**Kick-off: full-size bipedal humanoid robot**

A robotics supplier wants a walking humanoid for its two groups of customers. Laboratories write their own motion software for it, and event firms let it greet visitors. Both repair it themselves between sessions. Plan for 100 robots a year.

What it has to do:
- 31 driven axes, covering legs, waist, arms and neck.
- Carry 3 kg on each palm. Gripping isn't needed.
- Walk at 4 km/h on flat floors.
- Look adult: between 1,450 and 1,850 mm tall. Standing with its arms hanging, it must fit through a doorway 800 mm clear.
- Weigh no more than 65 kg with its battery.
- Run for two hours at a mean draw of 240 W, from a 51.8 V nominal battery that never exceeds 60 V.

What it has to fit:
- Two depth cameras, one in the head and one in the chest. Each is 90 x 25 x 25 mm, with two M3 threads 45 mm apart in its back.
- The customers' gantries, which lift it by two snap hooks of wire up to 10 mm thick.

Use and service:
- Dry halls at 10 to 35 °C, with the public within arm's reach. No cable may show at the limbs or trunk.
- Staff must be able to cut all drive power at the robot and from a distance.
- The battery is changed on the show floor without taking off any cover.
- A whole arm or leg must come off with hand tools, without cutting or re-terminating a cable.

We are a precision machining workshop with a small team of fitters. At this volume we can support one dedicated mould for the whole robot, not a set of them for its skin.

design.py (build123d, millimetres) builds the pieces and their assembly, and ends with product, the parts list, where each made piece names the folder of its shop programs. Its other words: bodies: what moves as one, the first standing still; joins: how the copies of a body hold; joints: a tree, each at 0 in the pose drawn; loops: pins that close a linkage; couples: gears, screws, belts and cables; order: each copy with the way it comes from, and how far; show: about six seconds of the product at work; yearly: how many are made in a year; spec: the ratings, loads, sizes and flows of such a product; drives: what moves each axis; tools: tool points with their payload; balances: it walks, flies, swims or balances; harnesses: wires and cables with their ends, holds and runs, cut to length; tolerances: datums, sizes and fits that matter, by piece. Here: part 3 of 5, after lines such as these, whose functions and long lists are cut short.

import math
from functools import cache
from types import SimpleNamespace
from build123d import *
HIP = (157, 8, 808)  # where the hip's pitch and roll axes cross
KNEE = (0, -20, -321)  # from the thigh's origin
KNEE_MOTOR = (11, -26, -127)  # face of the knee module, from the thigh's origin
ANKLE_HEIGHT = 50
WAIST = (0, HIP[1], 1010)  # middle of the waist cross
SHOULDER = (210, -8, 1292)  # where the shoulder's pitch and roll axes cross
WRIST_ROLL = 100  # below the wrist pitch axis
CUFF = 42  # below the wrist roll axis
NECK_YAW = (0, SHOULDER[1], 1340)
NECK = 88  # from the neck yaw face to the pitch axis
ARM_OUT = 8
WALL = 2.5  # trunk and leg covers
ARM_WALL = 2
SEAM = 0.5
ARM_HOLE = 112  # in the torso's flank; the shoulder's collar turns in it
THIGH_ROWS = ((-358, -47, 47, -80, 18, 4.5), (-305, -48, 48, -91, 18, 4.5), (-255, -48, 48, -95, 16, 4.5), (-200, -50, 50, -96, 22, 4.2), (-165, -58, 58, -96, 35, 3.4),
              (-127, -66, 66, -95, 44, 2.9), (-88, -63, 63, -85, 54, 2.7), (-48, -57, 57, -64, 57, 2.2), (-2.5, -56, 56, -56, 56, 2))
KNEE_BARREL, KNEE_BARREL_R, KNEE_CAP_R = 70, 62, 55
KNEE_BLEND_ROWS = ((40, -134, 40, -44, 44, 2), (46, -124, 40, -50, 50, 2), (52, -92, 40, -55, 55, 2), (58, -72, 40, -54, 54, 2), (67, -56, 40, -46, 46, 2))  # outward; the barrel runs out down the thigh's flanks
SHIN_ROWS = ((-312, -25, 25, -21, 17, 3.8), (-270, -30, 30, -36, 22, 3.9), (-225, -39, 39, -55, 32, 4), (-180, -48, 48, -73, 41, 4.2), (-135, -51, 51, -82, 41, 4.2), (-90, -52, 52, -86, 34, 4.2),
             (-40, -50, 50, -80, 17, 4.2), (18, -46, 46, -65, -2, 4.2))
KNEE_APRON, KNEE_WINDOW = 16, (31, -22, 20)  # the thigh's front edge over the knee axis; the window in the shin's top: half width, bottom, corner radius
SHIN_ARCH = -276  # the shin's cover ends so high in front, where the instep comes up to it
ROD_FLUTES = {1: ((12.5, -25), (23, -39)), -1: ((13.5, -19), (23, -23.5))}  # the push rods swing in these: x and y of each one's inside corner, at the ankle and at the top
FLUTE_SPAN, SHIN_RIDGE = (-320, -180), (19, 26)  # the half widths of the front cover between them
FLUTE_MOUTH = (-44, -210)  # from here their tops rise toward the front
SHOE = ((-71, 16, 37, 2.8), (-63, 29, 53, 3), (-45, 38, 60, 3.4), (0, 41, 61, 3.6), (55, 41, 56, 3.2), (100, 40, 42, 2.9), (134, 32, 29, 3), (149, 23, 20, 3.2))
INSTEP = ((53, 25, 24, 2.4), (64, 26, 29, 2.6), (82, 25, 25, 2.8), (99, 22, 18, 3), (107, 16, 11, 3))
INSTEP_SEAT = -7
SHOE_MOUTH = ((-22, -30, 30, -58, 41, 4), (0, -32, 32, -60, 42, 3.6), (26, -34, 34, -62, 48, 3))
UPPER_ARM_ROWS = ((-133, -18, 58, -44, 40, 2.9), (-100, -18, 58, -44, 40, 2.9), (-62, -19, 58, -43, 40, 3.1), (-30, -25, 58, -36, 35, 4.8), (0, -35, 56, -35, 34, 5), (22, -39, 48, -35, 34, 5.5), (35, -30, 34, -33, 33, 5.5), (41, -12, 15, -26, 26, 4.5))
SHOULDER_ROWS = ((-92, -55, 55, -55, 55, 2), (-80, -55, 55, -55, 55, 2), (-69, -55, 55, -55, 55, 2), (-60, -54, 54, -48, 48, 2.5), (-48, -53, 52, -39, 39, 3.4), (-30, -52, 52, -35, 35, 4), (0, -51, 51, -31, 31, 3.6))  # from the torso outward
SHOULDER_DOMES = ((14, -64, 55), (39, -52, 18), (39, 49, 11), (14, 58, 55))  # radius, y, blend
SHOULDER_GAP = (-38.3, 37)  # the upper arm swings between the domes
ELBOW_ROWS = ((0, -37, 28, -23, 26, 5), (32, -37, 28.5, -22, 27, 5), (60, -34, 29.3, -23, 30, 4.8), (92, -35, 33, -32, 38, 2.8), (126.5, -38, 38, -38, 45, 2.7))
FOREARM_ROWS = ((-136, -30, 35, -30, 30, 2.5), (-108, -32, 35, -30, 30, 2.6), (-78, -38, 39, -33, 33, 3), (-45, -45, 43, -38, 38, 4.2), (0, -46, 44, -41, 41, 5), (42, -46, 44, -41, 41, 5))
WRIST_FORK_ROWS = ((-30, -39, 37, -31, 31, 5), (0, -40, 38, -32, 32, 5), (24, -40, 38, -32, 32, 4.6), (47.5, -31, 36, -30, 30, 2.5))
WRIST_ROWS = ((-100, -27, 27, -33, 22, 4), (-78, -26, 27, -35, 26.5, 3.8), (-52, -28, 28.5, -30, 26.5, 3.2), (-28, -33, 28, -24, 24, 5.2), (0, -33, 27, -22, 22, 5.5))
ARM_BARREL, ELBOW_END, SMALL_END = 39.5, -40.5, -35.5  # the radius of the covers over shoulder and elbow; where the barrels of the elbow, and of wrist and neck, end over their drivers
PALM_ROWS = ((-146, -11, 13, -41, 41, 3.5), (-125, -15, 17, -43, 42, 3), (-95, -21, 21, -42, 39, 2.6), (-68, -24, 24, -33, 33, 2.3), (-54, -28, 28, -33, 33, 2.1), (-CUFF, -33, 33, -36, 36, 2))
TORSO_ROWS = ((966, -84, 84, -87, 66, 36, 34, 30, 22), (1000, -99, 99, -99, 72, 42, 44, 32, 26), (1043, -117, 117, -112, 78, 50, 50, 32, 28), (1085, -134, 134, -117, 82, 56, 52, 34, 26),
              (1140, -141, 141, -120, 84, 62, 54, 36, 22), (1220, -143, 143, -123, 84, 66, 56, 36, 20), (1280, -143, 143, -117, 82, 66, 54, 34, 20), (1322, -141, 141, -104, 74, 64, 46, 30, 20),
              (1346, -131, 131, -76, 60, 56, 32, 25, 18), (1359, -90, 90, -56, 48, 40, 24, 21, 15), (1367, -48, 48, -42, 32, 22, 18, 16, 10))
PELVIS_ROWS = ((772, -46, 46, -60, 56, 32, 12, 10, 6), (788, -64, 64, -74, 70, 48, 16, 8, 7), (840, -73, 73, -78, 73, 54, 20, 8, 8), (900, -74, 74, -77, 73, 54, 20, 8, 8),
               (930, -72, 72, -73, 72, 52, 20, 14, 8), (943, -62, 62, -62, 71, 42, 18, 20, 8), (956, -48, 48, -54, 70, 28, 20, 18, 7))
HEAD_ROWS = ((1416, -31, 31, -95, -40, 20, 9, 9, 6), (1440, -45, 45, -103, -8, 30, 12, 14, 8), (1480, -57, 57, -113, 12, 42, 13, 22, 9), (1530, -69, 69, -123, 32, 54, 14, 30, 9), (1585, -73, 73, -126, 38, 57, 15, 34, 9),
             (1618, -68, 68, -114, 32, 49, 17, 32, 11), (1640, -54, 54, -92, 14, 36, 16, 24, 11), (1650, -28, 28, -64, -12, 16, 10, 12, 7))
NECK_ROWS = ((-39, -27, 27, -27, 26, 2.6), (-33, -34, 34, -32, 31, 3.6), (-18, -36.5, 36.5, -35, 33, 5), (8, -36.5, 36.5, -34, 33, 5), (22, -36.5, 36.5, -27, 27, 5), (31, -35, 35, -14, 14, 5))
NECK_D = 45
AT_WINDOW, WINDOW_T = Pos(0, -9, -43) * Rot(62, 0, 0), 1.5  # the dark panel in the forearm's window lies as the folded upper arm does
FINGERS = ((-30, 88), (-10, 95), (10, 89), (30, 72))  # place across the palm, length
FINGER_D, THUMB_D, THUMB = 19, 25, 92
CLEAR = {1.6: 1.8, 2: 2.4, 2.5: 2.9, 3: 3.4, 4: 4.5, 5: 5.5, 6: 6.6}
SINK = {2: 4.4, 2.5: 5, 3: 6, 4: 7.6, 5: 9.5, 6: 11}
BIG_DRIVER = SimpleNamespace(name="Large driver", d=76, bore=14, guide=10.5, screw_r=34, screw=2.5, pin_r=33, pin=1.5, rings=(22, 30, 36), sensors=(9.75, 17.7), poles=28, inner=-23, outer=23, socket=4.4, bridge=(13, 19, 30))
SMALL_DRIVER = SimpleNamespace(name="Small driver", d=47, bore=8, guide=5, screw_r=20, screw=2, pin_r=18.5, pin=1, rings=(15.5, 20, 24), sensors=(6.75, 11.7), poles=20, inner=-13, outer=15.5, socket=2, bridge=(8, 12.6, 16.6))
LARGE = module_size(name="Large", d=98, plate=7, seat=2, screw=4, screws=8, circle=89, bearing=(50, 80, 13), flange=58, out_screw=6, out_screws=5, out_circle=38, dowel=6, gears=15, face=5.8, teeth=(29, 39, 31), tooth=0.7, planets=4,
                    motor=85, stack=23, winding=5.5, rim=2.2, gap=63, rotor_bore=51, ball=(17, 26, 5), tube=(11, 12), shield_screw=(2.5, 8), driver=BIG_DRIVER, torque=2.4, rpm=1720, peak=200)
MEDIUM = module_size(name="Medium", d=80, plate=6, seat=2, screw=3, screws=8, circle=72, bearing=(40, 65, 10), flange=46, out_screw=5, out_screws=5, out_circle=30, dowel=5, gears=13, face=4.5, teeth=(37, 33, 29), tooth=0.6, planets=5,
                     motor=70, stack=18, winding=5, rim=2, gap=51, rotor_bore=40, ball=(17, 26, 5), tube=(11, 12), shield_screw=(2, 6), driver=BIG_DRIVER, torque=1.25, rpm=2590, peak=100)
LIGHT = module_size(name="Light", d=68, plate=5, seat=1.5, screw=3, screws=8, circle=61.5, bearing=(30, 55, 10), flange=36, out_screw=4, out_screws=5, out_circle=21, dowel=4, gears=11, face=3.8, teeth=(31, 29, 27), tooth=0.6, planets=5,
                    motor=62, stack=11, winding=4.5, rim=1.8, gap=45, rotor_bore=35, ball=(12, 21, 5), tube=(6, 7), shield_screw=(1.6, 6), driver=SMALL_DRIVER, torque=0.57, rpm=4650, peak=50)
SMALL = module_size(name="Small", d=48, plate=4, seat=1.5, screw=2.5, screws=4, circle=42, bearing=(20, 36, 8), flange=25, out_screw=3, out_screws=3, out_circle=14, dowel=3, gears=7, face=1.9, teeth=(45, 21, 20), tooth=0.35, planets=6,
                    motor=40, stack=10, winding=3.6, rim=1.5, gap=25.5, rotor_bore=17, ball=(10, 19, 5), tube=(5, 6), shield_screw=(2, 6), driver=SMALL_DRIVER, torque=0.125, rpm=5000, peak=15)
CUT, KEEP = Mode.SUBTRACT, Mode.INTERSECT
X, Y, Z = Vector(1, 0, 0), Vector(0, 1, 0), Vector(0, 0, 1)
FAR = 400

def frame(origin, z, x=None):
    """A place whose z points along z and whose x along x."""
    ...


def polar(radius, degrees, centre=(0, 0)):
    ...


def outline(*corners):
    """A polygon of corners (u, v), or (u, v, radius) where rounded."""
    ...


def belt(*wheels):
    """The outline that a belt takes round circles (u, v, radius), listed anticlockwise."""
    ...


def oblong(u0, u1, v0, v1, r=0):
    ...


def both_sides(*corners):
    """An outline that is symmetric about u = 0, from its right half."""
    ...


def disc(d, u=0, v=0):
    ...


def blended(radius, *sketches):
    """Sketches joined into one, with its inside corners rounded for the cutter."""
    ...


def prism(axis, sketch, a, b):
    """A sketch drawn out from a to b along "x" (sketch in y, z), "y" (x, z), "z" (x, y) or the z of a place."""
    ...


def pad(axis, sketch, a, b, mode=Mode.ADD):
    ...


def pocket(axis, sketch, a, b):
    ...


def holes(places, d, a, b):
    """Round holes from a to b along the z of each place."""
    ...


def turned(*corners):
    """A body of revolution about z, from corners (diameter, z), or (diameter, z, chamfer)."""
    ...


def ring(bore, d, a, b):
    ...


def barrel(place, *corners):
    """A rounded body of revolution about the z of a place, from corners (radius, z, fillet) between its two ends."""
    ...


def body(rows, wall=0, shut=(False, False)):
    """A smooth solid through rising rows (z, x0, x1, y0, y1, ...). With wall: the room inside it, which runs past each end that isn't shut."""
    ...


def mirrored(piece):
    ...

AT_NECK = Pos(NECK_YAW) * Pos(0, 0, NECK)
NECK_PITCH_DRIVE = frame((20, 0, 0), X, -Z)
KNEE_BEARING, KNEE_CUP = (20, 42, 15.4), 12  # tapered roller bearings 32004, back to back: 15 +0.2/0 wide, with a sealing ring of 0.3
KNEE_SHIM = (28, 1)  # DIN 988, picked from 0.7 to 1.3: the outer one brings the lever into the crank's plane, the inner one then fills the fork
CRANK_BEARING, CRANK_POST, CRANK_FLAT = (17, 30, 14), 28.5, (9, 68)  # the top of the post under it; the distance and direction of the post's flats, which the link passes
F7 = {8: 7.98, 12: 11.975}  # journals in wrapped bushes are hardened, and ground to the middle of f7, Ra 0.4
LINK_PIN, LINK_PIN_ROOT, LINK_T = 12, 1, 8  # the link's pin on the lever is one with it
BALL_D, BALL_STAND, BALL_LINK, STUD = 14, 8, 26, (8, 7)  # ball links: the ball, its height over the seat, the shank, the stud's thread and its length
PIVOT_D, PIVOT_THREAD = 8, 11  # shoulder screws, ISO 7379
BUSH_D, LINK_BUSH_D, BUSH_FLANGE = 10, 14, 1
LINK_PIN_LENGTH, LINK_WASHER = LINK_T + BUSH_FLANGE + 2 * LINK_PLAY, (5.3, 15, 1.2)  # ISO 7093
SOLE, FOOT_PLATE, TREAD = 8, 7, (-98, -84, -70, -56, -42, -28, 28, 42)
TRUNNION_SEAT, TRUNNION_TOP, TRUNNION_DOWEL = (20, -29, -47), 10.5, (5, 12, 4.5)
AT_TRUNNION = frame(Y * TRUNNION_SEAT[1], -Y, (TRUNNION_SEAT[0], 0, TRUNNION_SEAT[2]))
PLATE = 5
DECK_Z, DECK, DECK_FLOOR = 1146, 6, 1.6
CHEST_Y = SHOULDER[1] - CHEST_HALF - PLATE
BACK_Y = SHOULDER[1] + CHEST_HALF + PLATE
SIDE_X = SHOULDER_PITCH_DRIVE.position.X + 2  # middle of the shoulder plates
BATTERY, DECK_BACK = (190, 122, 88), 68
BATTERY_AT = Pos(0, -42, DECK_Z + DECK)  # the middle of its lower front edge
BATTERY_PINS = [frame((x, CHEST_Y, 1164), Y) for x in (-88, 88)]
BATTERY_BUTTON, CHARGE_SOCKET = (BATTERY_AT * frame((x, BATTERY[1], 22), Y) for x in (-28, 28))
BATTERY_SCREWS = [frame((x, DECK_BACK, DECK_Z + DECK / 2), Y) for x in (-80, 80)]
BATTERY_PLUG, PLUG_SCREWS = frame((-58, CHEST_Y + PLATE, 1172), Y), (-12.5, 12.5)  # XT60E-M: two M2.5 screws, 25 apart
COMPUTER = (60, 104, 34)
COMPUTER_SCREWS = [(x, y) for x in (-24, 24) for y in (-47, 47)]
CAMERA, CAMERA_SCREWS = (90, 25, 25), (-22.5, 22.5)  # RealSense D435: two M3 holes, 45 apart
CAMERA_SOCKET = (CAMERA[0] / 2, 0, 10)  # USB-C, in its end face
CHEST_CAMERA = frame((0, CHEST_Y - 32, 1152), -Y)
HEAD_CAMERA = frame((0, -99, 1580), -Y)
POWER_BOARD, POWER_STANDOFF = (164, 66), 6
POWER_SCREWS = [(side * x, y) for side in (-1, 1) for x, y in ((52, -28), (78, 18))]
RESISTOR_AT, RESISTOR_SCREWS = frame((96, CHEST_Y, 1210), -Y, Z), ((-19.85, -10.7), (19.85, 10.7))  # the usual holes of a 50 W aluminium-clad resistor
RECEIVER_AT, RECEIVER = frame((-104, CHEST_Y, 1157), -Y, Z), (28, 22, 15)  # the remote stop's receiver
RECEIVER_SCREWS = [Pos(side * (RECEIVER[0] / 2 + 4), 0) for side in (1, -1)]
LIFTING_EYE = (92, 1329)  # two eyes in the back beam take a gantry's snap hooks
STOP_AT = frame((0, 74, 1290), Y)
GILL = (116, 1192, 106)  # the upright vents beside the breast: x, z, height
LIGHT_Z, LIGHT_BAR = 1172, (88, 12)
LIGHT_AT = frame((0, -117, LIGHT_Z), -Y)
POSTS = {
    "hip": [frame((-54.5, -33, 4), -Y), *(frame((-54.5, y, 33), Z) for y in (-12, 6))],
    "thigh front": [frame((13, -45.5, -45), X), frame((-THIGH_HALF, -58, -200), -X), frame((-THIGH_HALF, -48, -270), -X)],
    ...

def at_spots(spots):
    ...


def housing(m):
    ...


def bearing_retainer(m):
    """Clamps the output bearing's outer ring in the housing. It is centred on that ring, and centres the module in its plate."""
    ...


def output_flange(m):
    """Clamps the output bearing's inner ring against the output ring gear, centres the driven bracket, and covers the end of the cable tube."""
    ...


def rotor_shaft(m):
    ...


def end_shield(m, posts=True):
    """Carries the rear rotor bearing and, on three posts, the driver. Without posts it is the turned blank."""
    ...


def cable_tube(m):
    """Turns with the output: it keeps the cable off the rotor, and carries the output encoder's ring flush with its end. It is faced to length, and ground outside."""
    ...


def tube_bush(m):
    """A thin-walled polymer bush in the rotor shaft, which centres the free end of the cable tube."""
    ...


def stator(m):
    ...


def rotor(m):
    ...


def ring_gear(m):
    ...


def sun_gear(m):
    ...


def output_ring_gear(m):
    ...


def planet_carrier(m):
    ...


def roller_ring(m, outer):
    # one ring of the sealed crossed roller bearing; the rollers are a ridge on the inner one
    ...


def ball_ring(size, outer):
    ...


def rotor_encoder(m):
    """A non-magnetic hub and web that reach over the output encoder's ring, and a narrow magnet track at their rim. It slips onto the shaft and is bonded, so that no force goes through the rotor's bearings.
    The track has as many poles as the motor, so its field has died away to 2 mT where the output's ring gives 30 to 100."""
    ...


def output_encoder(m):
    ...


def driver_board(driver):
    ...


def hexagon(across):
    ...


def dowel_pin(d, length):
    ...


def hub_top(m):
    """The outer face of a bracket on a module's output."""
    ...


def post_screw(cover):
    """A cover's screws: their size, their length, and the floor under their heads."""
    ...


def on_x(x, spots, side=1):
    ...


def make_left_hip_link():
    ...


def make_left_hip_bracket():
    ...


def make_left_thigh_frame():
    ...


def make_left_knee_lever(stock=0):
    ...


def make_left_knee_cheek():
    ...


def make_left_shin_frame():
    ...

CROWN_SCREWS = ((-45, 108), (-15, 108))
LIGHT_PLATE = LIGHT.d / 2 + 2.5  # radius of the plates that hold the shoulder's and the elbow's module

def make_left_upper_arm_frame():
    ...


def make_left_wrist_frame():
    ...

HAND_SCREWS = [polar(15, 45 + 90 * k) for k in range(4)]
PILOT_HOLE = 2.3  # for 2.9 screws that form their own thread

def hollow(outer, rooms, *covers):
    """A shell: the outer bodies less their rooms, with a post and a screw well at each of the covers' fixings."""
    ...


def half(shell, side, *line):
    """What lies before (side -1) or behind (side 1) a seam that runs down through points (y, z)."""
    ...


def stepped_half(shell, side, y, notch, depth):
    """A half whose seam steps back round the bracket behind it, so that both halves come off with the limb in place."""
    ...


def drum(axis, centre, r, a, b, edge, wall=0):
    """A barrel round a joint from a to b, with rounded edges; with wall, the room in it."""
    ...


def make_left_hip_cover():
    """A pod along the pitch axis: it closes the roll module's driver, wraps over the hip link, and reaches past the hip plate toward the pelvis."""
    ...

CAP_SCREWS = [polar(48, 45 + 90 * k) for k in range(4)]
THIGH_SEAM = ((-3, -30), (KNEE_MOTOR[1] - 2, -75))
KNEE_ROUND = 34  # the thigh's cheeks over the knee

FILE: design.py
@cache
def thigh_shell():
    axis, (_, y, z), w, r = frame((0, *KNEE_MOTOR[1:]), X), KNEE, KNEE_BARREL, KNEE_BARREL_R
    flared = lambda wall: barrel(axis, (KNEE_CAP_R + 1 - wall, wall - w, 1), (r - wall, 14 - w, 20), (r - wall, w - 14, 20), (KNEE_CAP_R + 1 - wall, w - wall, 1))
    blends = [frame(axis.position, X * side, Z) * body(KNEE_BLEND_ROWS) for side in (1, -1)]
    with BuildPart() as part:
        hollow([body(THIGH_ROWS), flared(0), *blends], [body(THIGH_ROWS, WALL), flared(WALL)], "thigh front", "thigh back")
        holes([axis], 86, -w, w)
        for side in (1, -1):
            add([prism(axis * spot, disc(7), side * (w - 9), side * (w - 1)) for spot in at_spots(CAP_SCREWS)])
            holes([axis * spot for spot in at_spots(CAP_SCREWS)], PILOT_HOLE, side * (w - 9), side * w)
        # the apron ends over the knee, the cheeks are round, and the hollow of the knee is open
        below = outline((-FAR, z + KNEE_APRON), (y - 38, z + KNEE_APRON, 6), (y - 31, z - 4), (y, z), (y + 17, z + 29), (y + 27, z + 96, 6), (FAR, z + 96), (FAR, -2 * FAR), (-FAR, -2 * FAR))
        pocket("x", (below - disc(2 * KNEE_ROUND, y, z)).face(), -FAR, FAR)
        pocket("x", disc(2 * KNEE_ROUND + 10, y, z), -37, 37)
    return part.part


@cache
def make_left_thigh_front_cover():
    return half(thigh_shell(), -1, *THIGH_SEAM)


@cache
def make_left_thigh_back_cover():
    return half(thigh_shell(), 1, *THIGH_SEAM)


def make_knee_drive_cap():
    with BuildPart() as part:
        add(turned((0, 0), (2 * KNEE_CAP_R, 0), (2 * KNEE_CAP_R, 3.5, 2), (0, 3.5)))
        holes([Location()], 84, 0, 1.5)
        holes(at_spots(CAP_SCREWS), 3.3, 0, 4)
        holes(at_spots(CAP_SCREWS), 6.4, 1.5, 4)
    return part.part


def rod_flutes(grow):
    section = lambda side, x, y, z: Pos(side * (x + 30), y - 30, z) * oblong(-30 - grow, 30 + grow, -30 - grow, 30 + grow, 5 + grow).outer_wire()
    y, z = FLUTE_MOUTH
    under = prism("x", outline((0, z), (y, z, 10), (y - 16, z + 16, 4), (y - 40, z + 16), (y - 40, -FAR), (0, -FAR)), -FAR, FAR)
    return [Solid.make_loft([section(side, *corner, z) for corner, z in zip(corners, FLUTE_SPAN)], ruled=True) & under for side, corners in ROD_FLUTES.items()]


@cache
def shin_shell():
    wide, low, round_ = KNEE_WINDOW
    top = lambda grow: prism("z", disc(FAR), KNEE_APRON - 1.5 - grow, 50)
    window = lambda grow, back: prism("y", oblong(-wide - grow, wide + grow, low - grow, 80, round_ + grow), -FAR, back)
    with BuildPart() as part:
        hollow([body(SHIN_ROWS)], [body(SHIN_ROWS, WALL) - top(WALL) - window(WALL, -55) - rod_flutes(1.6)], "shin front", "shin back")  # the top is closed, and the window has a reveal
        add([top(0), window(0, -50)], mode=CUT)
        pocket("y", oblong(-wide, wide, low - 8, 50), -55, 0)
        pocket("x", (disc(2 * KNEE_ROUND + 3) + outline((-45, 15), (-38, 8), (-33, -8), (0, 0), (FAR, 0), (FAR, 50), (-45, 50)) + oblong(0, FAR, -39, 0, 4)).face(), -FAR, FAR)
        pocket("x", outline((-FAR, SHIN_ARCH), (-15, SHIN_ARCH, 6), (-11, -320), (-FAR, -320)), -FAR, FAR)
        add(rod_flutes(0), mode=CUT)
    return part.part


SHIN_SEAM = ((-6, -30), (-40, -212))


def shin_half(side):
    """The seam runs down each flank into the push rod's flute; the ridge between the flutes belongs to the front."""
    (y0, z0), (y1, z1) = ((y + side * SEAM / 2, z) for y, z in SHIN_SEAM)
    ridge = both_sides(*((x + side * SEAM / 2, z) for x, z in zip(SHIN_RIDGE, FLUTE_SPAN)))
    front = prism("x", outline((y0, 50), (y0, z0), (y1, z1), (y1, -FAR), (-FAR, -FAR), (-FAR, 50)), -FAR, FAR) + prism("y", ridge, -FAR, -16 + side * SEAM / 2)
    with BuildPart() as part:
        add(shin_shell())
        add(front, mode=CUT if side > 0 else KEEP)
    return part.part


@cache
def make_left_shin_front_cover():
    return shin_half(-1)


@cache
def make_left_shin_back_cover():
    return shin_half(1)


def last(rows, floor, wall=0):
    """A body along the foot, which is widest just under floor."""
    return Rot(90, 0, 0) * body(tuple((along, -wide, wide, floor - 4 - high, floor + high, n) for along, wide, high, n in rows), wall, (True, True))


def rod_clefts():
    """The push rods lie down beside the instep when the ankle bends fully."""
    return [prism("y", outline((side * 15, -22), (side * 28, -22), (side * 31, 30), (side * 10, 30), (side * 15, -4)), -FAR, 0) & prism("x", outline((-40, -22), (-79, -22), (-92, 30), (-40, 30)), -FAR, FAR) for side in (1, -1)]


def roll_notches():
    # the push rods lean into the instep's rear corners when the bent ankle rolls
    rake = prism("x", outline((-52, -5), (-77, 28), (-52, 28)), -FAR, FAR)
    return [prism("y", outline((side * 16, -6), (side * 7.5, 3, 5), (side, 28), (side * 16, 28)), -FAR, 0) & rake for side in (1, -1)]


def instep_plan(grow=0):
    return both_sides((19 + grow, -INSTEP[-1][0] - grow, 11 + grow), (23 + grow, -INSTEP[0][0] + grow))

@cache
def shoe():
    sole = SOLE - ANKLE_HEIGHT
    with BuildPart() as part:
        hollow([last(SHOE, sole)], [last(SHOE, sole, WALL) - prism("z", instep_plan(WALL), INSTEP_SEAT - WALL, 40)], "toe", "heel")
        pocket("z", disc(FAR), -FAR, sole)
        pocket("z", instep_plan(0.3), INSTEP_SEAT, 40)
        add([body(SHOE_MOUTH), *rod_clefts()], mode=CUT)
        pocket("x", outline((-84, 30), (-54, -7, 22), (-26, -7, 40), (40, 30)), -FAR, FAR)  # the collar dips beside the push rods
    return part.part


SHOE_SEAM = (-30, 0)


def make_toe_cover():
    return half(shoe(), -1, SHOE_SEAM)


def make_heel_cover():
    return half(shoe(), 1, SHOE_SEAM)


def make_instep():
    with BuildPart() as part:
        add(last(INSTEP, INSTEP_SEAT))
        pad("z", instep_plan(-0.1), INSTEP_SEAT, 40, KEEP)
        add(rod_clefts(), mode=CUT)
        add(roll_notches(), mode=CUT)
    return part.part


@cache
def shoulder_shell():
    """A collar that flows out into a dome before and behind the upper arm."""
    along = frame((0, 0, 0), X, Y)
    domes = lambda wall: barrel(frame((0, 0, 0), Y, X), *((r - wall * (r > 20), y - math.copysign(wall, y), blend - wall) for r, y, blend in SHOULDER_DOMES))
    fork = Rot(0, 0, 90) * both_sides((60, -90), (60, 34), (48, 34), (28, 45), (16, 48))  # alike above and below, as the right caps are the left ones turned over
    lips = prism("y", Pos(-ARM_WALL, 0) * fork, *SHOULDER_GAP) - prism("z", disc(FAR), -28, 28)  # they close the caps toward the arm, above and below the yoke
    with BuildPart() as part:
        hollow([along * body(SHOULDER_ROWS), domes(0)], [along * body(SHOULDER_ROWS, ARM_WALL) - lips, domes(ARM_WALL)], "shoulder front", "shoulder back")
        pocket("y", fork, *SHOULDER_GAP)
        pocket("x", disc(FAR), -FAR, -75.5)
    return part.part


def make_shoulder_front_cap():
    return half(shoulder_shell(), -1)


def make_shoulder_back_cap():
    return half(shoulder_shell(), 1)


@cache
def upper_arm_shell():
    top = lambda wall: drum(Y, (0, 0, 0), ARM_BARREL, -37.5, 35.5, 3, wall)
    with BuildPart() as part:
        hollow([body(UPPER_ARM_ROWS), top(0)], [body(UPPER_ARM_ROWS, ARM_WALL, (False, True)), top(ARM_WALL)], "upper arm front", "upper arm back")
        pocket(AT_TRUNNION, outline((-11, -11, 10), (30.6, -11), (30.6, 11), (-11, 11, 10)), 0, TRUNNION_TOP)  # under the shoulder's cap
    return part.part


def yoke_notch(grow):
    return Rot(0, 0, -ARM_OUT) * belt((0, 0, 23 + grow), (-54, 28 + grow, 0), (-54, -28 - grow, 0))


@cache
def make_left_upper_arm_front_cover():
    return stepped_half(upper_arm_shell(), -1, 0, yoke_notch, 32)


@cache
def make_left_upper_arm_back_cover():
    return stepped_half(upper_arm_shell(), 1, 0, yoke_notch, 32)


@cache
def elbow_shell():
    joint = lambda wall: drum(X, (0, 0, 0), ARM_BARREL, ELBOW_END, 29.3, (3, 0.5), wall)
    with BuildPart() as part:
        hollow([body(ELBOW_ROWS), joint(0)], [body(ELBOW_ROWS, ARM_WALL), joint(ARM_WALL)], "elbow front", "elbow back")
        pocket("x", blended(7, disc(2 * LIGHT_PLATE + 1.4), oblong(-17.7, 17.7, 0, LIGHT_PLATE + 14, 4)), 20, 40)
        pocket("x", both_sides((17.3, 46), (13.7, 64)), 20, 26)
    return part.part


@cache
def make_left_elbow_front_cover():
    return half(elbow_shell(), -1)


@cache
def make_left_elbow_back_cover():
    return half(elbow_shell(), 1)


@cache
def forearm_shell():
    with BuildPart() as part:
        hollow([body(FOREARM_ROWS)], [body(FOREARM_ROWS, ARM_WALL)], "forearm front", "forearm back")
        pad("x", belt((0, 0, ARM_BARREL - 2.5), (0, -200, 70)), -FAR, FAR, KEEP)
        pocket("x", disc(2 * ARM_BARREL + 3), ELBOW_END - 0.8, 35)
        for side in (1, -1):  # square edges toward the elbow
            pocket("y", oblong(ELBOW_END - 0.8, 35, -18, 20, 3), side * 30, side * FAR)
        pocket("y", outline((ELBOW_END - 0.8, 0), (ELBOW_END - 0.8, -48, 20), (-22, -86, 16), (18, -86, 16), (30, -60, 20), (30, 0)), -FAR, -8)  # the window that the upper arm folds into
        pocket("x", outline((-50, 0), (-35, 0), (-26.5, -45, 40), (-27.5, -76, 10), (-35, -88), (-50, -88)), -FAR, -22)
    return part.part


@cache
def make_left_forearm_front_cover():
    with BuildPart() as part:
        add(half(forearm_shell(), -1))
        ledge = outline((-60, -1), (-30, -1), (-17, -34, 4), (16, -34), (16, -70), (-60, -70))  # for the window's panel
        add(prism(AT_WINDOW, ledge, -WINDOW_T - ARM_WALL, -WINDOW_T) & body(FOREARM_ROWS, ARM_WALL / 2))
    return part.part


def make_forearm_panel():
    with BuildPart() as part:
        pad("z", outline((-38, 0, 2), (-35, -16, 10), (-19, -43, 6), (16, -43, 6), (16, -14, 2), (29, -14, 2), (29, 0, 2)), -WINDOW_T / 2, WINDOW_T / 2)
    return part.part


@cache
def make_left_forearm_back_cover():
    return half(forearm_shell(), 1)


@cache
def wrist_fork_shell():
    with BuildPart() as part:
        hollow([body(WRIST_FORK_ROWS)], [body(WRIST_FORK_ROWS, ARM_WALL)], "wrist fork front", "wrist fork back")
        pad("x", belt((0, 0, 27), (0, 100, 60)), -FAR, FAR, KEEP)
        pocket("x", disc(63), SMALL_END - 0.8, 25)
        pocket("x", oblong(-40, 40, -40, 14), SMALL_END - 0.8, 30)
    return part.part


def make_wrist_fork_cover_a():
    """In front on the left arm, and behind on the right."""
    return half(wrist_fork_shell(), -1)


def make_wrist_fork_cover_b():
    return half(wrist_fork_shell(), 1)


@cache
def wrist_shell():
    pitch = lambda wall: drum(X, (0, 0, 0), 29.5, SMALL_END, 24.3, (3, 0.5), wall)
    roll = lambda wall: drum(Y, (0, 0, -WRIST_ROLL), 31, -38, 23.3, (11, 0.5), wall)
    with BuildPart() as part:
        hollow([body(WRIST_ROWS), pitch(0), roll(0)], [body(WRIST_ROWS, ARM_WALL), pitch(ARM_WALL), roll(ARM_WALL)], "wrist front", "wrist back")
        pocket("x", belt((0, 0, 26.7), (-10.7, -45.5, 0), (10.7, -45.5, 0)), 18, 24.5)
        pocket("x", disc(57), 24.3, 40)
        pocket("y", belt((0, -WRIST_ROLL, 26.7), (10.7, -54.5, 0), (-10.7, -54.5, 0)), 17, 23.5)
        pocket("y", disc(64, 0, -WRIST_ROLL), 23, 40)
    return part.part


def cuff_notch(grow):
    return oblong(-16.5 - grow, 18 + grow, -WRIST_ROLL - CUFF, -WRIST_ROLL)


@cache
def make_left_wrist_front_cover():
    return stepped_half(wrist_shell(), -1, 1, cuff_notch, 20.5)


@cache
def make_left_wrist_back_cover():
    return stepped_half(wrist_shell(), 1, 1, cuff_notch, 20.5)


def digit(d, length, curl):
    """A gloved finger that hangs from its knuckle and curls toward -x."""
    return body(tuple((-length * f, -d * k / 2 - curl * f * f, d * k / 2 - curl * f * f, -d * k / 2, d * k / 2, 2.2) for f, k in ((1, 0.3), (0.97, 0.65), (0.9, 0.86), (0.5, 0.98), (0, 0.98), (-0.15, 0.8))))


THUMB_ROOT = 44  # so much of the thumb is part of the hand; its tip is printed apart
AT_THUMB = Pos(-6, -20, -80) * Rot(-27, 32, 0)


def make_thumb():
    with BuildPart() as part:
        add(digit(THUMB_D, THUMB, -8))
        pocket("z", disc(60), -THUMB_ROOT, 30)
        pad("z", disc(9.8), -THUMB_ROOT, 12 - THUMB_ROOT)
    return part.part


@cache
def make_left_hand():
    """Passive, in the shape of a gloved hand at rest; the palm faces the thigh."""
    with BuildPart() as part:
        add(body(PALM_ROWS))
        add([Pos(1, y, -143) * digit(FINGER_D, length, 12) for y, length in FINGERS])
        add(AT_THUMB * (digit(THUMB_D, THUMB, -8) & prism("z", disc(60), -THUMB_ROOT, 30)))
        holes([AT_THUMB], 10, -THUMB_ROOT - 1, 13 - THUMB_ROOT)
        pad("z", disc(13.6), -CUFF - 1, 3 - CUFF)
        add(body(((-128, -8, 10, -34, 33, 3), (-98, -16, 16, -34, 33, 2.6), (-60, -19, 19, -26, 26, 2.3))), mode=CUT)
        holes([Location()], 9, -62, 0)  # lets the powder out
        holes(at_spots(HAND_SCREWS), PILOT_HOLE, -CUFF - 11, -CUFF)
    return part.part


@cache
@cache
def neck_shell():
    """A block round the pitch module and its hub, on a slim post."""
    x = NECK_PITCH_DRIVE.position.X
    with BuildPart() as part:
        hollow([prism("z", disc(NECK_D), 21 - NECK, 0), body(NECK_ROWS)], [prism("z", disc(NECK_D - 2 * ARM_WALL), 20 - NECK, 0), body(NECK_ROWS, ARM_WALL, (True, True))], "neck front", "neck back")
        pocket("x", belt((0, 0, 17.5), (*polar(60, 71), 17.5), (*polar(60, 139), 17.5)), x + SMALL.out - 0.8, x + hub_top(SMALL) + 0.8)  # the head's plate nods in this slot
    return part.part


def make_neck_front_cover():
    with BuildPart() as part:
        add(half(neck_shell(), -1))
        pocket("y", oblong(-14, -6, 10, 40, 3), -40, 0)  # the camera's cable leaves under the helmet
    return part.part


def make_neck_back_cover():
    return half(neck_shell(), 1)


@cache
def pelvis_shell():
    with BuildPart() as part:
        hollow([body(PELVIS_ROWS)], [body(PELVIS_ROWS, WALL, (True, False))], "pelvis front", "pelvis back")
        for side in (1, -1):  # the hip modules and their plates stand out at the sides
            pocket("x", outline((HIP[1] - 56, 792, 2), (HIP[1] - 20, 784), (HIP[1] + 20, 784), (HIP[1] + 56, 792, 2), (HIP[1] + 56, 884, 2), (HIP[1] + 22, 905, 20), (HIP[1] - 22, 905, 20), (HIP[1] - 56, 884, 2)), side * 56, side * FAR)
        pocket("z", oblong(-32, 32, HIP[1] - 60, HIP[1] + 60, 4), 946, 970)
    return part.part


def make_pelvis_front_cover():
    with BuildPart() as part:
        add(half(pelvis_shell(), -1, (HIP[1], 860)))
        pocket("x", (disc(214, *WAIST[1:]) & outline((-110, 896), (10, 960), (10, 1000), (-110, 1000))).face(), -FAR, FAR)  # the belly dips in here when the robot bows
        add((frame((0, -54, 791), Y, Z) * Solid.make_torus(38, 4.5)) & prism("z", disc(FAR), 700, PELVIS_ROWS[0][0] + 2))  # the loop under it
    return part.part


def make_pelvis_back_cover():
    return half(pelvis_shell(), 1, (HIP[1], 860))


BELLY_TOP, FLANK_Z, SKIRT_Z, BELLY_BACK, BACK_SEAM = 1183, 1082, 1012, -46, 1212
DOOR = (98, DECK_Z - 6, 1244)  # half width, bottom, top


def arm_holes():
    return [prism(frame((side * (SIDE_X + 3.5), *SHOULDER[1:]), X * side), disc(ARM_HOLE), 0, 30) for side in (1, -1)]


@cache
def torso_shell():
    with BuildPart() as part:
        hollow([body(TORSO_ROWS)], [body(TORSO_ROWS, WALL, (False, True))], "breast", "back", "loin", "belly", "skirt")
        add(arm_holes(), mode=CUT)
        pocket("z", disc(50, *NECK_YAW[:2]), 1350, 1380)
    return part.part


def belly_outline(grow):
    """The dark panel: level over the light bar, falling to the flanks."""
    return both_sides((160, 900), (160, FLANK_Z + grow), (116 + grow, FLANK_Z + grow, 12), (84 + grow, 1160 + grow, 30), (58 + grow / 2, BELLY_TOP + grow, 20))


def collar_outline(grow):
    """The dark dip under the neck."""
    return both_sides((22 + grow / 2, 1345 - grow, 14), (68 + 2 * grow, 1376))


def vent(width, z, height, x=0):
    pocket("y", oblong(x - width / 2, x + width / 2, z - height / 2, z + height / 2, min(width, height) * 0.45), -FAR, -62)


BREAST_BACK = SHOULDER[1] - SEAM / 2
BREAST_VENTS = ((114, 1207, 10, 0), (114, 1234, 10, 0), (114, 1253, 3, 0), *((9, *GILL[1:], side * GILL[0]) for side in (1, -1)))


def make_breastplate():
    with BuildPart() as part:
        add(torso_shell())
        pad("x", oblong(-FAR, BREAST_BACK, FLANK_Z - 10, 1400), -FAR, FAR, KEEP)
        for opening in (belly_outline(0.3), collar_outline(0.5)):
            pocket("y", opening, -FAR, 0)
        for sizes in BREAST_VENTS:
            vent(*sizes)
        d, _, floor = post_screw("breast")
        holes(POSTS["breast"], d + 0.8, 0, floor)  # room for the print's scatter over the screws' distance
    return part.part


def make_collar():
    with BuildPart() as part:
        add(torso_shell())
        pad("y", collar_outline(0.42), -77, BREAST_BACK, KEEP)
    return part.part


def make_belly_panel():
    with BuildPart() as part:
        add(torso_shell())
        pad("y", belly_outline(0), -FAR, BELLY_BACK, KEEP)
        pad(LIGHT_AT, oblong(-48, 48, -7.2, 9), -2, 3)  # seat of the light bar
        pocket("x", outline((-70, 960), (0, 960), (0, SKIRT_Z), (BELLY_BACK, SKIRT_Z)), -FAR, FAR)
        pocket(LIGHT_AT, oblong(-44.2, 44.2, -6.2, 6.2, 5.5), 0, 10)
        holes([LIGHT_AT * Pos(36, 0)], 6, -3, 0)
        vent(88, CHEST_CAMERA.position.Z, 12)
        vent(92, 1126, 7)
        vent(36, 1043, 4)
    return part.part


def make_waist_skirt():
    with BuildPart() as part:
        add(torso_shell())
        pad("x", oblong(BELLY_BACK + SEAM, FAR, SKIRT_Z, FLANK_Z), -FAR, FAR, KEEP)
    return part.part


def door_outline(grow):
    return oblong(-DOOR[0] - grow, DOOR[0] + grow, DOOR[1] - grow, DOOR[2] + grow, 8 + grow)


def battery_grip(undercut):
    return oblong(-45, 45, 46, 68 + undercut, 8)


@cache
def back_shell():
    with BuildPart() as part:
        add(torso_shell())
        pad("x", oblong(SHOULDER[1] + SEAM / 2, FAR, FLANK_Z + SEAM, 1400), -FAR, FAR, KEEP)
        pocket("y", door_outline(SEAM), 60, FAR)
        add(STOP_AT * turned((0, -3), (44, -3), (44, 8), (0, 8)))  # well of the stop button
        add(STOP_AT * turned((0, -4), (16.3, -4), (16.3, 0), (39, 0), (39, 20), (0, 20)), mode=CUT)
        for x in (-LIFTING_EYE[0], LIFTING_EYE[0]):
            pocket("z", oblong(x - 11, x + 11, BACK_Y - 20, FAR, 8), LIFTING_EYE[1] - 10, 1400)
        for x in (-62, 62):
            for z in (1278, 1290, 1302):  # air outlets
                pocket("y", oblong(x - 26, x + 26, z - 2.5, z + 2.5, 2), 60, FAR)
    return part.part


def back_half(side):
    with BuildPart() as part:
        add(back_shell())
        pad("z", disc(2 * FAR), BACK_SEAM + side * SEAM / 2, BACK_SEAM + side * FAR, KEEP)
    return part.part


def make_upper_back_cover():
    return back_half(1)


def make_lower_back_cover():
    return back_half(-1)


def make_battery_door():  # it is bonded to the battery and comes out with it
    y = BATTERY_AT.position.Y + BATTERY[1]
    with BuildPart() as part:
        pad("y", door_outline(0), y, y + 3)
        pocket("y", Pos(0, BATTERY_AT.position.Z) * battery_grip(0), y, y + 3)
        holes(BATTERY_SCREWS, 7, 0, 20)
        holes([BATTERY_BUTTON, CHARGE_SOCKET], 17, 0, 3)
    return part.part


def make_camera_spacer():
    with BuildPart() as part:
        pad("z", belt((CAMERA_SCREWS[0], 0, 7), (CAMERA_SCREWS[1], 0, 7)), CHEST_CAMERA.position.Y - CHEST_Y, 0)
        pocket("z", belt((-11, 0, 4.5), (11, 0, 4.5)), -FAR, 0)
        holes([Pos(x, 0) for x in CAMERA_SCREWS], CLEAR[3], -FAR, 0)
    return part.part


BROW_Z, EAR = 1548, ((-50, 1560), (-22, 1560))
VISOR_SCREWS = [frame((0, y, BROW_Z - SEAM), -Z) for y in (-86, -68)]


@cache
def head_shell():
    with BuildPart() as part:
        hollow([body(HEAD_ROWS)], [body(HEAD_ROWS, WALL, (True, True))])
        pocket("x", belt((NECK_YAW[1], AT_NECK.position.Z, 40), (-52, 1400, 8), (40, 1400, 8)), SMALL_END - 2, 2 - SMALL_END)  # the neck's barrel
    return part.part


def visor_zone(grow):
    return prism("y", both_sides((23 + grow, 1424 - grow, 8), (46 + grow, 1480, 60), (60 + grow, BROW_Z - SEAM + grow)), -FAR, -80)


def crown_zone(grow):
    return prism("y", both_sides((59 + grow, BROW_Z - grow), (61 + grow, 1592, 40), (40 + grow, 1660)), -FAR, FAR)


def make_crown():
    """The dark top of the head, with the brow. Its ribs carry the camera, the visor and the helmet's sides."""
    plate, wall = NECK_PITCH_DRIVE.position.X + SMALL.out, HEAD_CAMERA.position.Y
    with BuildPart() as part:
        add(head_shell())
        add(crown_zone(0), mode=KEEP)
        pad(HEAD_CAMERA, oblong(-56, 56, -16, 16, 9), -3, 26)
        pad("z", oblong(-8, 8, wall, 35), 1565, 1570)
        pad("x", oblong(-60, -14, 1529, 1570, 4), plate - 10, plate)
        pad("x", oblong(-56, -16, 1555, 1567, 4), -62, 62)
        pad("x", outline((-120, BROW_Z - SEAM), (-62, BROW_Z - SEAM), (-62, 1566), (-120, 1566)), -5, 5)
        holes(VISOR_SCREWS, PILOT_HOLE, -12, 0)
        pocket(HEAD_CAMERA, oblong(-53, 53, -13.2, 13.2, 7), 0, 40)
        holes([HEAD_CAMERA * Pos(x, 0) for x in CAMERA_SCREWS], CLEAR[3], -3, 0)
        pocket(HEAD_CAMERA, oblong(CAMERA_SOCKET[0], 60, -8, 8, 2), -3, CAMERA_SOCKET[2] + 6)  # for the camera's angled plug, under the helmet's side
        holes([AT_NECK * place for place in on_x(plate, CROWN_SCREWS)], PILOT_HOLE, -10, 0)
        for side in (1, -1):
            holes(on_x(side * 62, EAR, side), PILOT_HOLE, -10, 0)
    return part.part


@cache
def make_left_helmet_side():
    with BuildPart() as part:
        add(head_shell())
        pad("y", oblong(SEAM / 2, FAR, 1400, 1700), -FAR, FAR, KEEP)
        add([crown_zone(SEAM), visor_zone(SEAM)], mode=CUT)
        add((Pos(X * 1.5) * head_shell()) & prism("x", oblong(-64, -6, 1508, 1596, 16), 50, 90))  # the ear panel
        pad("x", belt((*EAR[0], 6), (*EAR[1], 6)), 62, 70.5)
        holes(on_x(62, EAR), 3.3, 0, 20)
        holes(on_x(62, EAR), 6.4, 2, 20)
    return part.part


def make_visor():
    top = BROW_Z - SEAM
    with BuildPart() as part:
        add(head_shell())
        add(visor_zone(0), mode=KEEP)
        bracket = prism("x", outline((-130, top), (-62, top), (-62, top - 6), (-130, top - 110)), -8, 8) - prism("x", oblong(-FAR, 0, 1400, top - 3), -5.5, 5.5)
        add(bracket & body(HEAD_ROWS, 1, (True, True)))
        holes(VISOR_SCREWS, 3.3, 0, 3)
    return part.part


# ---------------------------------------------------------------- bought parts
def make_knee_bearing_outer_ring():
    _, d, width = KNEE_BEARING
    with BuildPart() as part:
        add(turned((d - 3.5, width - KNEE_CUP), (d, width - KNEE_CUP), (d, width, 0.6), (d - 9.5, width)))
    return part.part


def make_knee_bearing_inner_ring():
    # its rollers and the sheet ring that keeps their grease in are one with it
    bore, d, width = KNEE_BEARING
    with BuildPart() as part:
        add(turned((bore, 0, 0.6), (d - 12, 0), (d - 1, width - KNEE_CUP - 1), (d - 1, width - KNEE_CUP - 0.05), (d - 3.6, width - KNEE_CUP - 0.05), (d - 9.6, width), (bore, width, 0.3)))
    return part.part


def make_knee_shim():
    with BuildPart() as part:
        add(ring(KNEE_BEARING[0] + 0.1, KNEE_SHIM[0], 0, KNEE_SHIM[1]))
    return part.part


def needle_ring(outer):
    # the needles are one with the outer ring
    bore, d, width = CRANK_BEARING
    with BuildPart() as part:
        add(turned((bore + 5.04, 0), (d, 0, 0.3), (d, width, 0.3), (bore + 5.04, width)) if outer else turned((bore, 0, 0.3), (bore + 5, 0), (bore + 5, width), (bore, width, 0.3)))
    return part.part


def make_crank_bearing_outer_ring():
    return needle_ring(True)


def make_crank_bearing_inner_ring():
    return needle_ring(False)


def flanged_bush(bore, length, flange):
    """ISO 3547, lined with PTFE; the flange lies below z = 0."""
    with BuildPart() as part:
        add(turned((bore + 0.04, -BUSH_FLANGE, 0.8), (flange, -BUSH_FLANGE), (flange, 0), (bore + 2, 0), (bore + 2, length - BUSH_FLANGE, 0.3), (bore + 0.04, length - BUSH_FLANGE)))
    return part.part


def make_pivot_bush():
    return flanged_bush(PIVOT_D, 7.5, 15)


def make_link_bush():
    return flanged_bush(LINK_PIN, LINK_T + BUSH_FLANGE, 20)


def shoulder_screw(d, shoulder, thread, length, head, height):
    """The shoulder seats on z = 0."""
    with BuildPart() as part:
        add(turned((0, -length), (thread, -length, 0.6), (thread, 0), (d, 0), (d, shoulder), (head, shoulder), (head, shoulder + height, 0.5), (0, shoulder + height)))
        pocket("z", hexagon(d / 2), shoulder + height - 2.5, shoulder + height)
    return part.part


def make_pivot_screw():
    return shoulder_screw(PIVOT_D, 10, 6, PIVOT_THREAD, 13, 5.5)


def make_ankle_pin():
    return dowel_pin(F7[PIVOT_D], 40)


def make_link_washer():
    with BuildPart() as part:
        add(ring(*LINK_WASHER[:2], 0, LINK_WASHER[2]))
    return part.part


def button_screw(length):
    """M5, ISO 7380."""
    with BuildPart() as part:
        add(barrel(Location(), (1.9, -length), (2.5, 0.6 - length), (2.5, 0), (4.75, 0), (4.75, 0.4), (3.2, 2.75, 2.4)))
        pocket("z", hexagon(3), 0.8, 3)
    return part.part


def make_link_screw():
    return button_screw(8)


def make_trunnion_screw():
    return button_screw(12)


def make_ball_link():
    with BuildPart() as part:
        pad("y", disc(BALL_D + 6), -2.5, 2.5)
        add(turned((0, -8), (4.8, -8), (4.8, -8.5), (9.5, -13.5), (9.5, -BALL_LINK, 0.5), (6, -BALL_LINK), (6, 12 - BALL_LINK), (0, 12 - BALL_LINK)))
        Sphere(BALL_D / 2 + 0.03, mode=CUT)
    return part.part


def make_lock_nut_m6():
    with BuildPart() as part:
        pad("z", hexagon(10), 0, 3)
        holes([Location()], 6, 0, 3)
    return part.part


def make_ball_stud():
    d, length = STUD
    with BuildPart() as part:
        Sphere(BALL_D / 2)
        add(turned((0, 0), (d, 0), (d, 1.2 - BALL_STAND, 0.6), (13, 1.2 - BALL_STAND, 0.5), (13, -BALL_STAND), (d, -BALL_STAND), (d, -BALL_STAND - length, 0.6), (0, -BALL_STAND - length)))
        pocket("z", hexagon(5), 1.5, BALL_D)
    return part.part


@cache
def tapping_screw(length):
    with BuildPart() as part:
        add(turned((0, 2.2), (5.6, 2.2, 0.8), (5.6, 0), (2.9, 0), (2.9, -length, 0.8), (0, -length)))
        pocket("z", hexagon(2), 1, 2.2)
    return part.part


def make_board_spacer():
    with BuildPart() as part:
        add(ring(3.2, 6, 0, POWER_STANDOFF))
    return part.part


def make_power_board():
    with BuildPart() as part:
        with BuildSketch():
            Rectangle(*POWER_BOARD)
        extrude(amount=1.6)
        holes(at_spots(POWER_SCREWS), 3.2, 0, 1.6)
    return part.part


def make_battery():
    (w, d, h), own = BATTERY, BATTERY_AT.inverse()
    with BuildPart() as part:
        pad("y", oblong(-w / 2, w / 2, 0, h, 5), 0, d)
        pocket("y", battery_grip(0), d - 3, d)
        pocket("y", battery_grip(9), d - 16, d - 3)
        pocket(own * BATTERY_PLUG, oblong(-8.3, 8.3, -4.5, 4.5, 1), 0, 18.5)
        add(own * BATTERY_BUTTON * turned((0, 0), (16, 0), (16, 2.5, 0.5), (0, 2.5)))
        add(own * CHARGE_SOCKET * ring(2.5, 8, -9, 0), mode=CUT)
        add([own * place * turned((0, -11), (2, -11), (6, -6), (6, 16), (0, 16)) for place in BATTERY_PINS])
        add([prism(own * place, oblong(-7, 7, -6, 6, 2), 0, 3) for place in BATTERY_SCREWS])
        holes([own * place for place in BATTERY_SCREWS], CLEAR[3], 0, 3)
    return part.part


def make_battery_plug():
    with BuildPart() as part:
        pad("z", oblong(-17, 17, -8, 8, 4), 0, 3)
        pad("z", oblong(-8, 8, -4.2, 4.2, 1), -PLATE, 18)
        holes([Pos(x, 0) for x in PLUG_SCREWS], CLEAR[3], 0, 3)
    return part.part


def computer():
    w, h, t = COMPUTER
    with BuildPart() as part:
        pad("z", oblong(-w / 2, w / 2, -h / 2, h / 2, 3), 0, 2)
        pad("z", oblong(-w / 2, w / 2, 10 - h / 2, h / 2 - 10, 3), 2, t)
        add(ring(16, 42, t - 6, t), mode=CUT)  # fan
        for y in (-36, -31, -26, 26, 31, 36):
            pocket("z", oblong(-w, w, y - 1.2, y + 1.2), t - 8, t)
        holes(at_spots(COMPUTER_SCREWS), CLEAR[3], 0, 2)
    return part.part


def make_motion_computer():
    return computer()


def make_perception_computer():
    return computer()


def make_depth_camera():
    w, h, t = CAMERA
    with BuildPart() as part:
        pad("z", oblong(-w / 2, w / 2, -h / 2, h / 2, 11), 0, t)
        holes([Pos(x, 0) for x in (-32, -17, 4, 32)], 9, t - 0.8, t)
        holes([Pos(x, 0) for x in CAMERA_SCREWS], 3, 0, 4)
    return part.part


def make_inertial_unit():
    with BuildPart() as part:
        pad("z", oblong(-23, 23, -12, 12, 3), 0, 2)
        pad("z", oblong(-13, 13, -12, 12, 2), 2, 13)
        holes([Pos(x, 0) for x in (-18, 18)], CLEAR[3], 0, 2)
    return part.part


def make_speaker():
    with BuildPart() as part:
        pad("z", oblong(-35, 35, -14, 14, 4), 0, 2)
        pad("z", oblong(-25, 25, -14, 14, 4), 2, 15)
        pocket("z", belt((-10, 0, 10), (10, 0, 10)), 13, 15)
        holes([Pos(x, 0) for x in (-30, 30)], CLEAR[3], 0, 2)
    return part.part


def make_brake_resistor():
    with BuildPart() as part:
        pad("x", both_sides((8, 0), (8, 15.5, 4)), -25, 25)
        pad("z", oblong(-25, -7, -3.6, 3.6, 1), 15.5, 19)  # the thermal switch
        for x, y in RESISTOR_SCREWS:
            pad("z", oblong(x - 5, x + 5, y - 4, y + 4, 1), 0, 2)
        holes(at_spots(RESISTOR_SCREWS), CLEAR[3], 0, 2)
        holes(at_spots(RESISTOR_SCREWS), SINK[3], 2, 16)
    return part.part


def make_stop_receiver():
    length, width, height = RECEIVER
    with BuildPart() as part:
        pad("z", oblong(-length / 2 - 8, length / 2 + 8, -width / 2, width / 2, 4), 0, 2)
        pad("z", oblong(-length / 2, length / 2, -width / 2, width / 2, 2), 2, height)
        holes(RECEIVER_SCREWS, CLEAR[3], 0, 2)
    return part.part


def make_light_bar():
    w, h = LIGHT_BAR
    with BuildPart() as part:
        pad("z", oblong(-w / 2, w / 2, -h / 2, h / 2, h * 0.45), 0, 5.5)
    return part.part


def make_stop_button():
    with BuildPart() as part:
        add(turned((0, -26), (15, -26), (15, -12), (16, -12), (16, 0), (22, 0), (22, 5), (14, 5), (14, 9), (30, 9), (30, 18, 3), (0, 18)))
    return part.part


def make_stop_button_nut():
    with BuildPart() as part:
        pad("z", hexagon(20), -7, -3)
        holes([Location()], 16, -7, -3)
    return part.part


def make_large_housing():
    return housing(LARGE)


def make_large_bearing_retainer():
    return bearing_retainer(LARGE)


def make_large_output_bearing_outer_ring():
    return roller_ring(LARGE, True)


def make_large_ring_gear():
    return ring_gear(LARGE)


def make_large_stator():
    return stator(LARGE)


def make_large_end_shield():
    return end_shield(LARGE)


def make_large_output_bearing_inner_ring():
    return roller_ring(LARGE, False)


def make_large_output_ring_gear():
    return output_ring_gear(LARGE)


def make_large_planet_carrier():
    return planet_carrier(LARGE)


def make_large_output_flange():
    return output_flange(LARGE)


def make_tube_bush_12():
    return tube_bush(LARGE)


def make_large_cable_tube():
    return cable_tube(LARGE)


def make_large_output_encoder_ring():
    return output_encoder(LARGE)


def make_large_rotor_shaft():
    return rotor_shaft(LARGE)


def make_large_rotor():
    return rotor(LARGE)


def make_large_sun_gear():
    return sun_gear(LARGE)

def make_large_rotor_encoder_ring():
    return rotor_encoder(LARGE)


def make_rotor_bearing_17_inner_ring():
    return ball_ring(LARGE.ball, False)


def make_rotor_bearing_17_outer_ring():
    return ball_ring(LARGE.ball, True)


def make_large_driver():
    return driver_board(BIG_DRIVER)


def make_medium_housing():
    return housing(MEDIUM)


def make_medium_bearing_retainer():
    return bearing_retainer(MEDIUM)


def make_medium_output_bearing_outer_ring():
    return roller_ring(MEDIUM, True)


def make_medium_ring_gear():
    return ring_gear(MEDIUM)


def make_medium_stator():
    return stator(MEDIUM)


def make_medium_end_shield():
    return end_shield(MEDIUM)


def make_medium_output_bearing_inner_ring():
    return roller_ring(MEDIUM, False)


def make_medium_output_ring_gear():
    return output_ring_gear(MEDIUM)


def make_medium_planet_carrier():
    return planet_carrier(MEDIUM)


def make_medium_output_flange():
    return output_flange(MEDIUM)


def make_medium_cable_tube():
    return cable_tube(MEDIUM)


def make_medium_output_encoder_ring():
    return output_encoder(MEDIUM)


def make_medium_rotor_shaft():
    return rotor_shaft(MEDIUM)


def make_medium_rotor():
    return rotor(MEDIUM)


def make_medium_sun_gear():
    return sun_gear(MEDIUM)


def make_medium_rotor_encoder_ring():
    return rotor_encoder(MEDIUM)


def make_light_housing():
    return housing(LIGHT)


def make_light_bearing_retainer():
    return bearing_retainer(LIGHT)


def make_light_output_bearing_outer_ring():
    return roller_ring(LIGHT, True)


def make_light_ring_gear():
    return ring_gear(LIGHT)


def make_light_stator():
    return stator(LIGHT)


def make_light_end_shield():
    return end_shield(LIGHT)


def make_light_output_bearing_inner_ring():
    return roller_ring(LIGHT, False)


def make_light_output_ring_gear():
    return output_ring_gear(LIGHT)


def make_light_planet_carrier():
    return planet_carrier(LIGHT)


def make_light_output_flange():
    return output_flange(LIGHT)


def make_tube_bush_7():
    return tube_bush(LIGHT)


def make_light_cable_tube():
    return cable_tube(LIGHT)


def make_light_output_encoder_ring():
    return output_encoder(LIGHT)


def make_light_rotor_shaft():
    return rotor_shaft(LIGHT)


def make_light_rotor():
    return rotor(LIGHT)


def make_light_sun_gear():
    return sun_gear(LIGHT)


def make_light_rotor_encoder_ring():
    return rotor_encoder(LIGHT)


def make_rotor_bearing_12_inner_ring():
    return ball_ring(LIGHT.ball, False)


def make_rotor_bearing_12_outer_ring():
    return ball_ring(LIGHT.ball, True)


def make_small_driver():
    return driver_board(SMALL_DRIVER)


def make_right_hip_link():
    return mirrored(make_left_hip_link())


def make_right_thigh_frame():
    return mirrored(make_left_thigh_frame())


def make_right_hip_bracket():
    return mirrored(make_left_hip_bracket())


def make_right_shin_frame():
    return mirrored(make_left_shin_frame())


def make_right_knee_lever(stock=0):
    return mirrored(make_left_knee_lever(stock))


def make_right_knee_cheek():
    return mirrored(make_left_knee_cheek())


def make_right_hip_cover():
    return mirrored(make_left_hip_cover())


def make_right_thigh_front_cover():
    return mirrored(make_left_thigh_front_cover())


def make_right_thigh_back_cover():
    return mirrored(make_left_thigh_back_cover())


def make_right_shin_front_cover():
    return mirrored(make_left_shin_front_cover())


def make_right_shin_back_cover():
    return mirrored(make_left_shin_back_cover())


def make_small_housing():
    return housing(SMALL)


def make_small_bearing_retainer():
    return bearing_retainer(SMALL)


def make_small_output_bearing_outer_ring():
    return roller_ring(SMALL, True)


def make_small_ring_gear():
    return ring_gear(SMALL)


def make_small_stator():
    return stator(SMALL)


def make_small_end_shield():
    return end_shield(SMALL)


def make_small_output_bearing_inner_ring():
    return roller_ring(SMALL, False)


def make_small_output_ring_gear():
    return output_ring_gear(SMALL)


def make_small_planet_carrier():
    return planet_carrier(SMALL)


def make_small_output_flange():
    return output_flange(SMALL)


def make_tube_bush_6():
    return tube_bush(SMALL)


def make_small_cable_tube():
    return cable_tube(SMALL)


def make_small_output_encoder_ring():
    return output_encoder(SMALL)


def make_small_rotor_shaft():
    return rotor_shaft(SMALL)


def make_small_rotor():
    return rotor(SMALL)


def make_small_sun_gear():
    return sun_gear(SMALL)


def make_small_rotor_encoder_ring():
    return rotor_encoder(SMALL)


def make_rotor_bearing_10_inner_ring():
    return ball_ring(SMALL.ball, False)


def make_rotor_bearing_10_outer_ring():
    return ball_ring(SMALL.ball, True)


def make_right_upper_arm_frame():
    return mirrored(make_left_upper_arm_frame())


def make_right_wrist_frame():
    return mirrored(make_left_wrist_frame())


def make_right_hand():
    return mirrored(make_left_hand())


def make_right_upper_arm_front_cover():
    return mirrored(make_left_upper_arm_front_cover())


def make_right_upper_arm_back_cover():
    return mirrored(make_left_upper_arm_back_cover())


def make_right_elbow_front_cover():
    return mirrored(make_left_elbow_front_cover())


def make_right_elbow_back_cover():
    return mirrored(make_left_elbow_back_cover())


def make_right_forearm_front_cover():
    return mirrored(make_left_forearm_front_cover())


def make_right_forearm_back_cover():
    return mirrored(make_left_forearm_back_cover())


def make_right_wrist_front_cover():
    return mirrored(make_left_wrist_front_cover())


def make_right_wrist_back_cover():
    return mirrored(make_left_wrist_back_cover())


def make_right_helmet_side():
    return mirrored(make_left_helmet_side())


# ---------------------------------------------------------------- the list of copies, and how they go together
PLACES, BODIES, JOINS, JOINTS, COUPLES, LOOPS, DRIVES, ORDER, HARNESSES = {}, {"pelvis": []}, [], [], [], [], [], [], []
STANDARD = {}


def xyz(v):
    return [round(c, 4) for c in Vector(v)]


def point(place, *p):
    return (place * Pos(*p)).position if p else place.position


def way(place, v=Z):
    return point(place, Vector(v)) - place.position


def put(piece, link, place):
    PLACES.setdefault(piece, []).append(place)
    name = f"{piece}-{len(PLACES[piece])}"
    BODIES.setdefault(link, []).append(name)
    return name


def step(copies, source=None, travel=None, steps=ORDER):
    steps.append({"put": [copies] if isinstance(copies, str) else list(copies), **({"from": xyz(source), "travel": travel} if source is not None else {})})
    return copies


def screws(link, places, d, length, steps=ORDER, well=0, lock="thread lock"):
    piece = f"Screw M{d}x{length}, {lock}"
    STANDARD[piece] = {"bought": f"ISO4762 M{d}x{length}", "finish": "blackened steel"}
    return step([put(piece, link, place) for place in places], way(places[0]), length + 2 * d + 4 + well, steps)


def dowel(link, place, d, length):
    STANDARD[f"Dowel {d}x{length}"] = {"bought": f"ISO2338 {d}x{length}"}
    return put(f"Dowel {d}x{length}", link, place)


def hinge(name, on, moves, place, span=None, sign=1, **more):
    JOINTS.append({"name": name, "type": "hinge", "on": on, "moves": moves, "at": xyz(point(place)), "axis": xyz(way(place) * sign), **({"range": list(span)} if span else {}), **more})
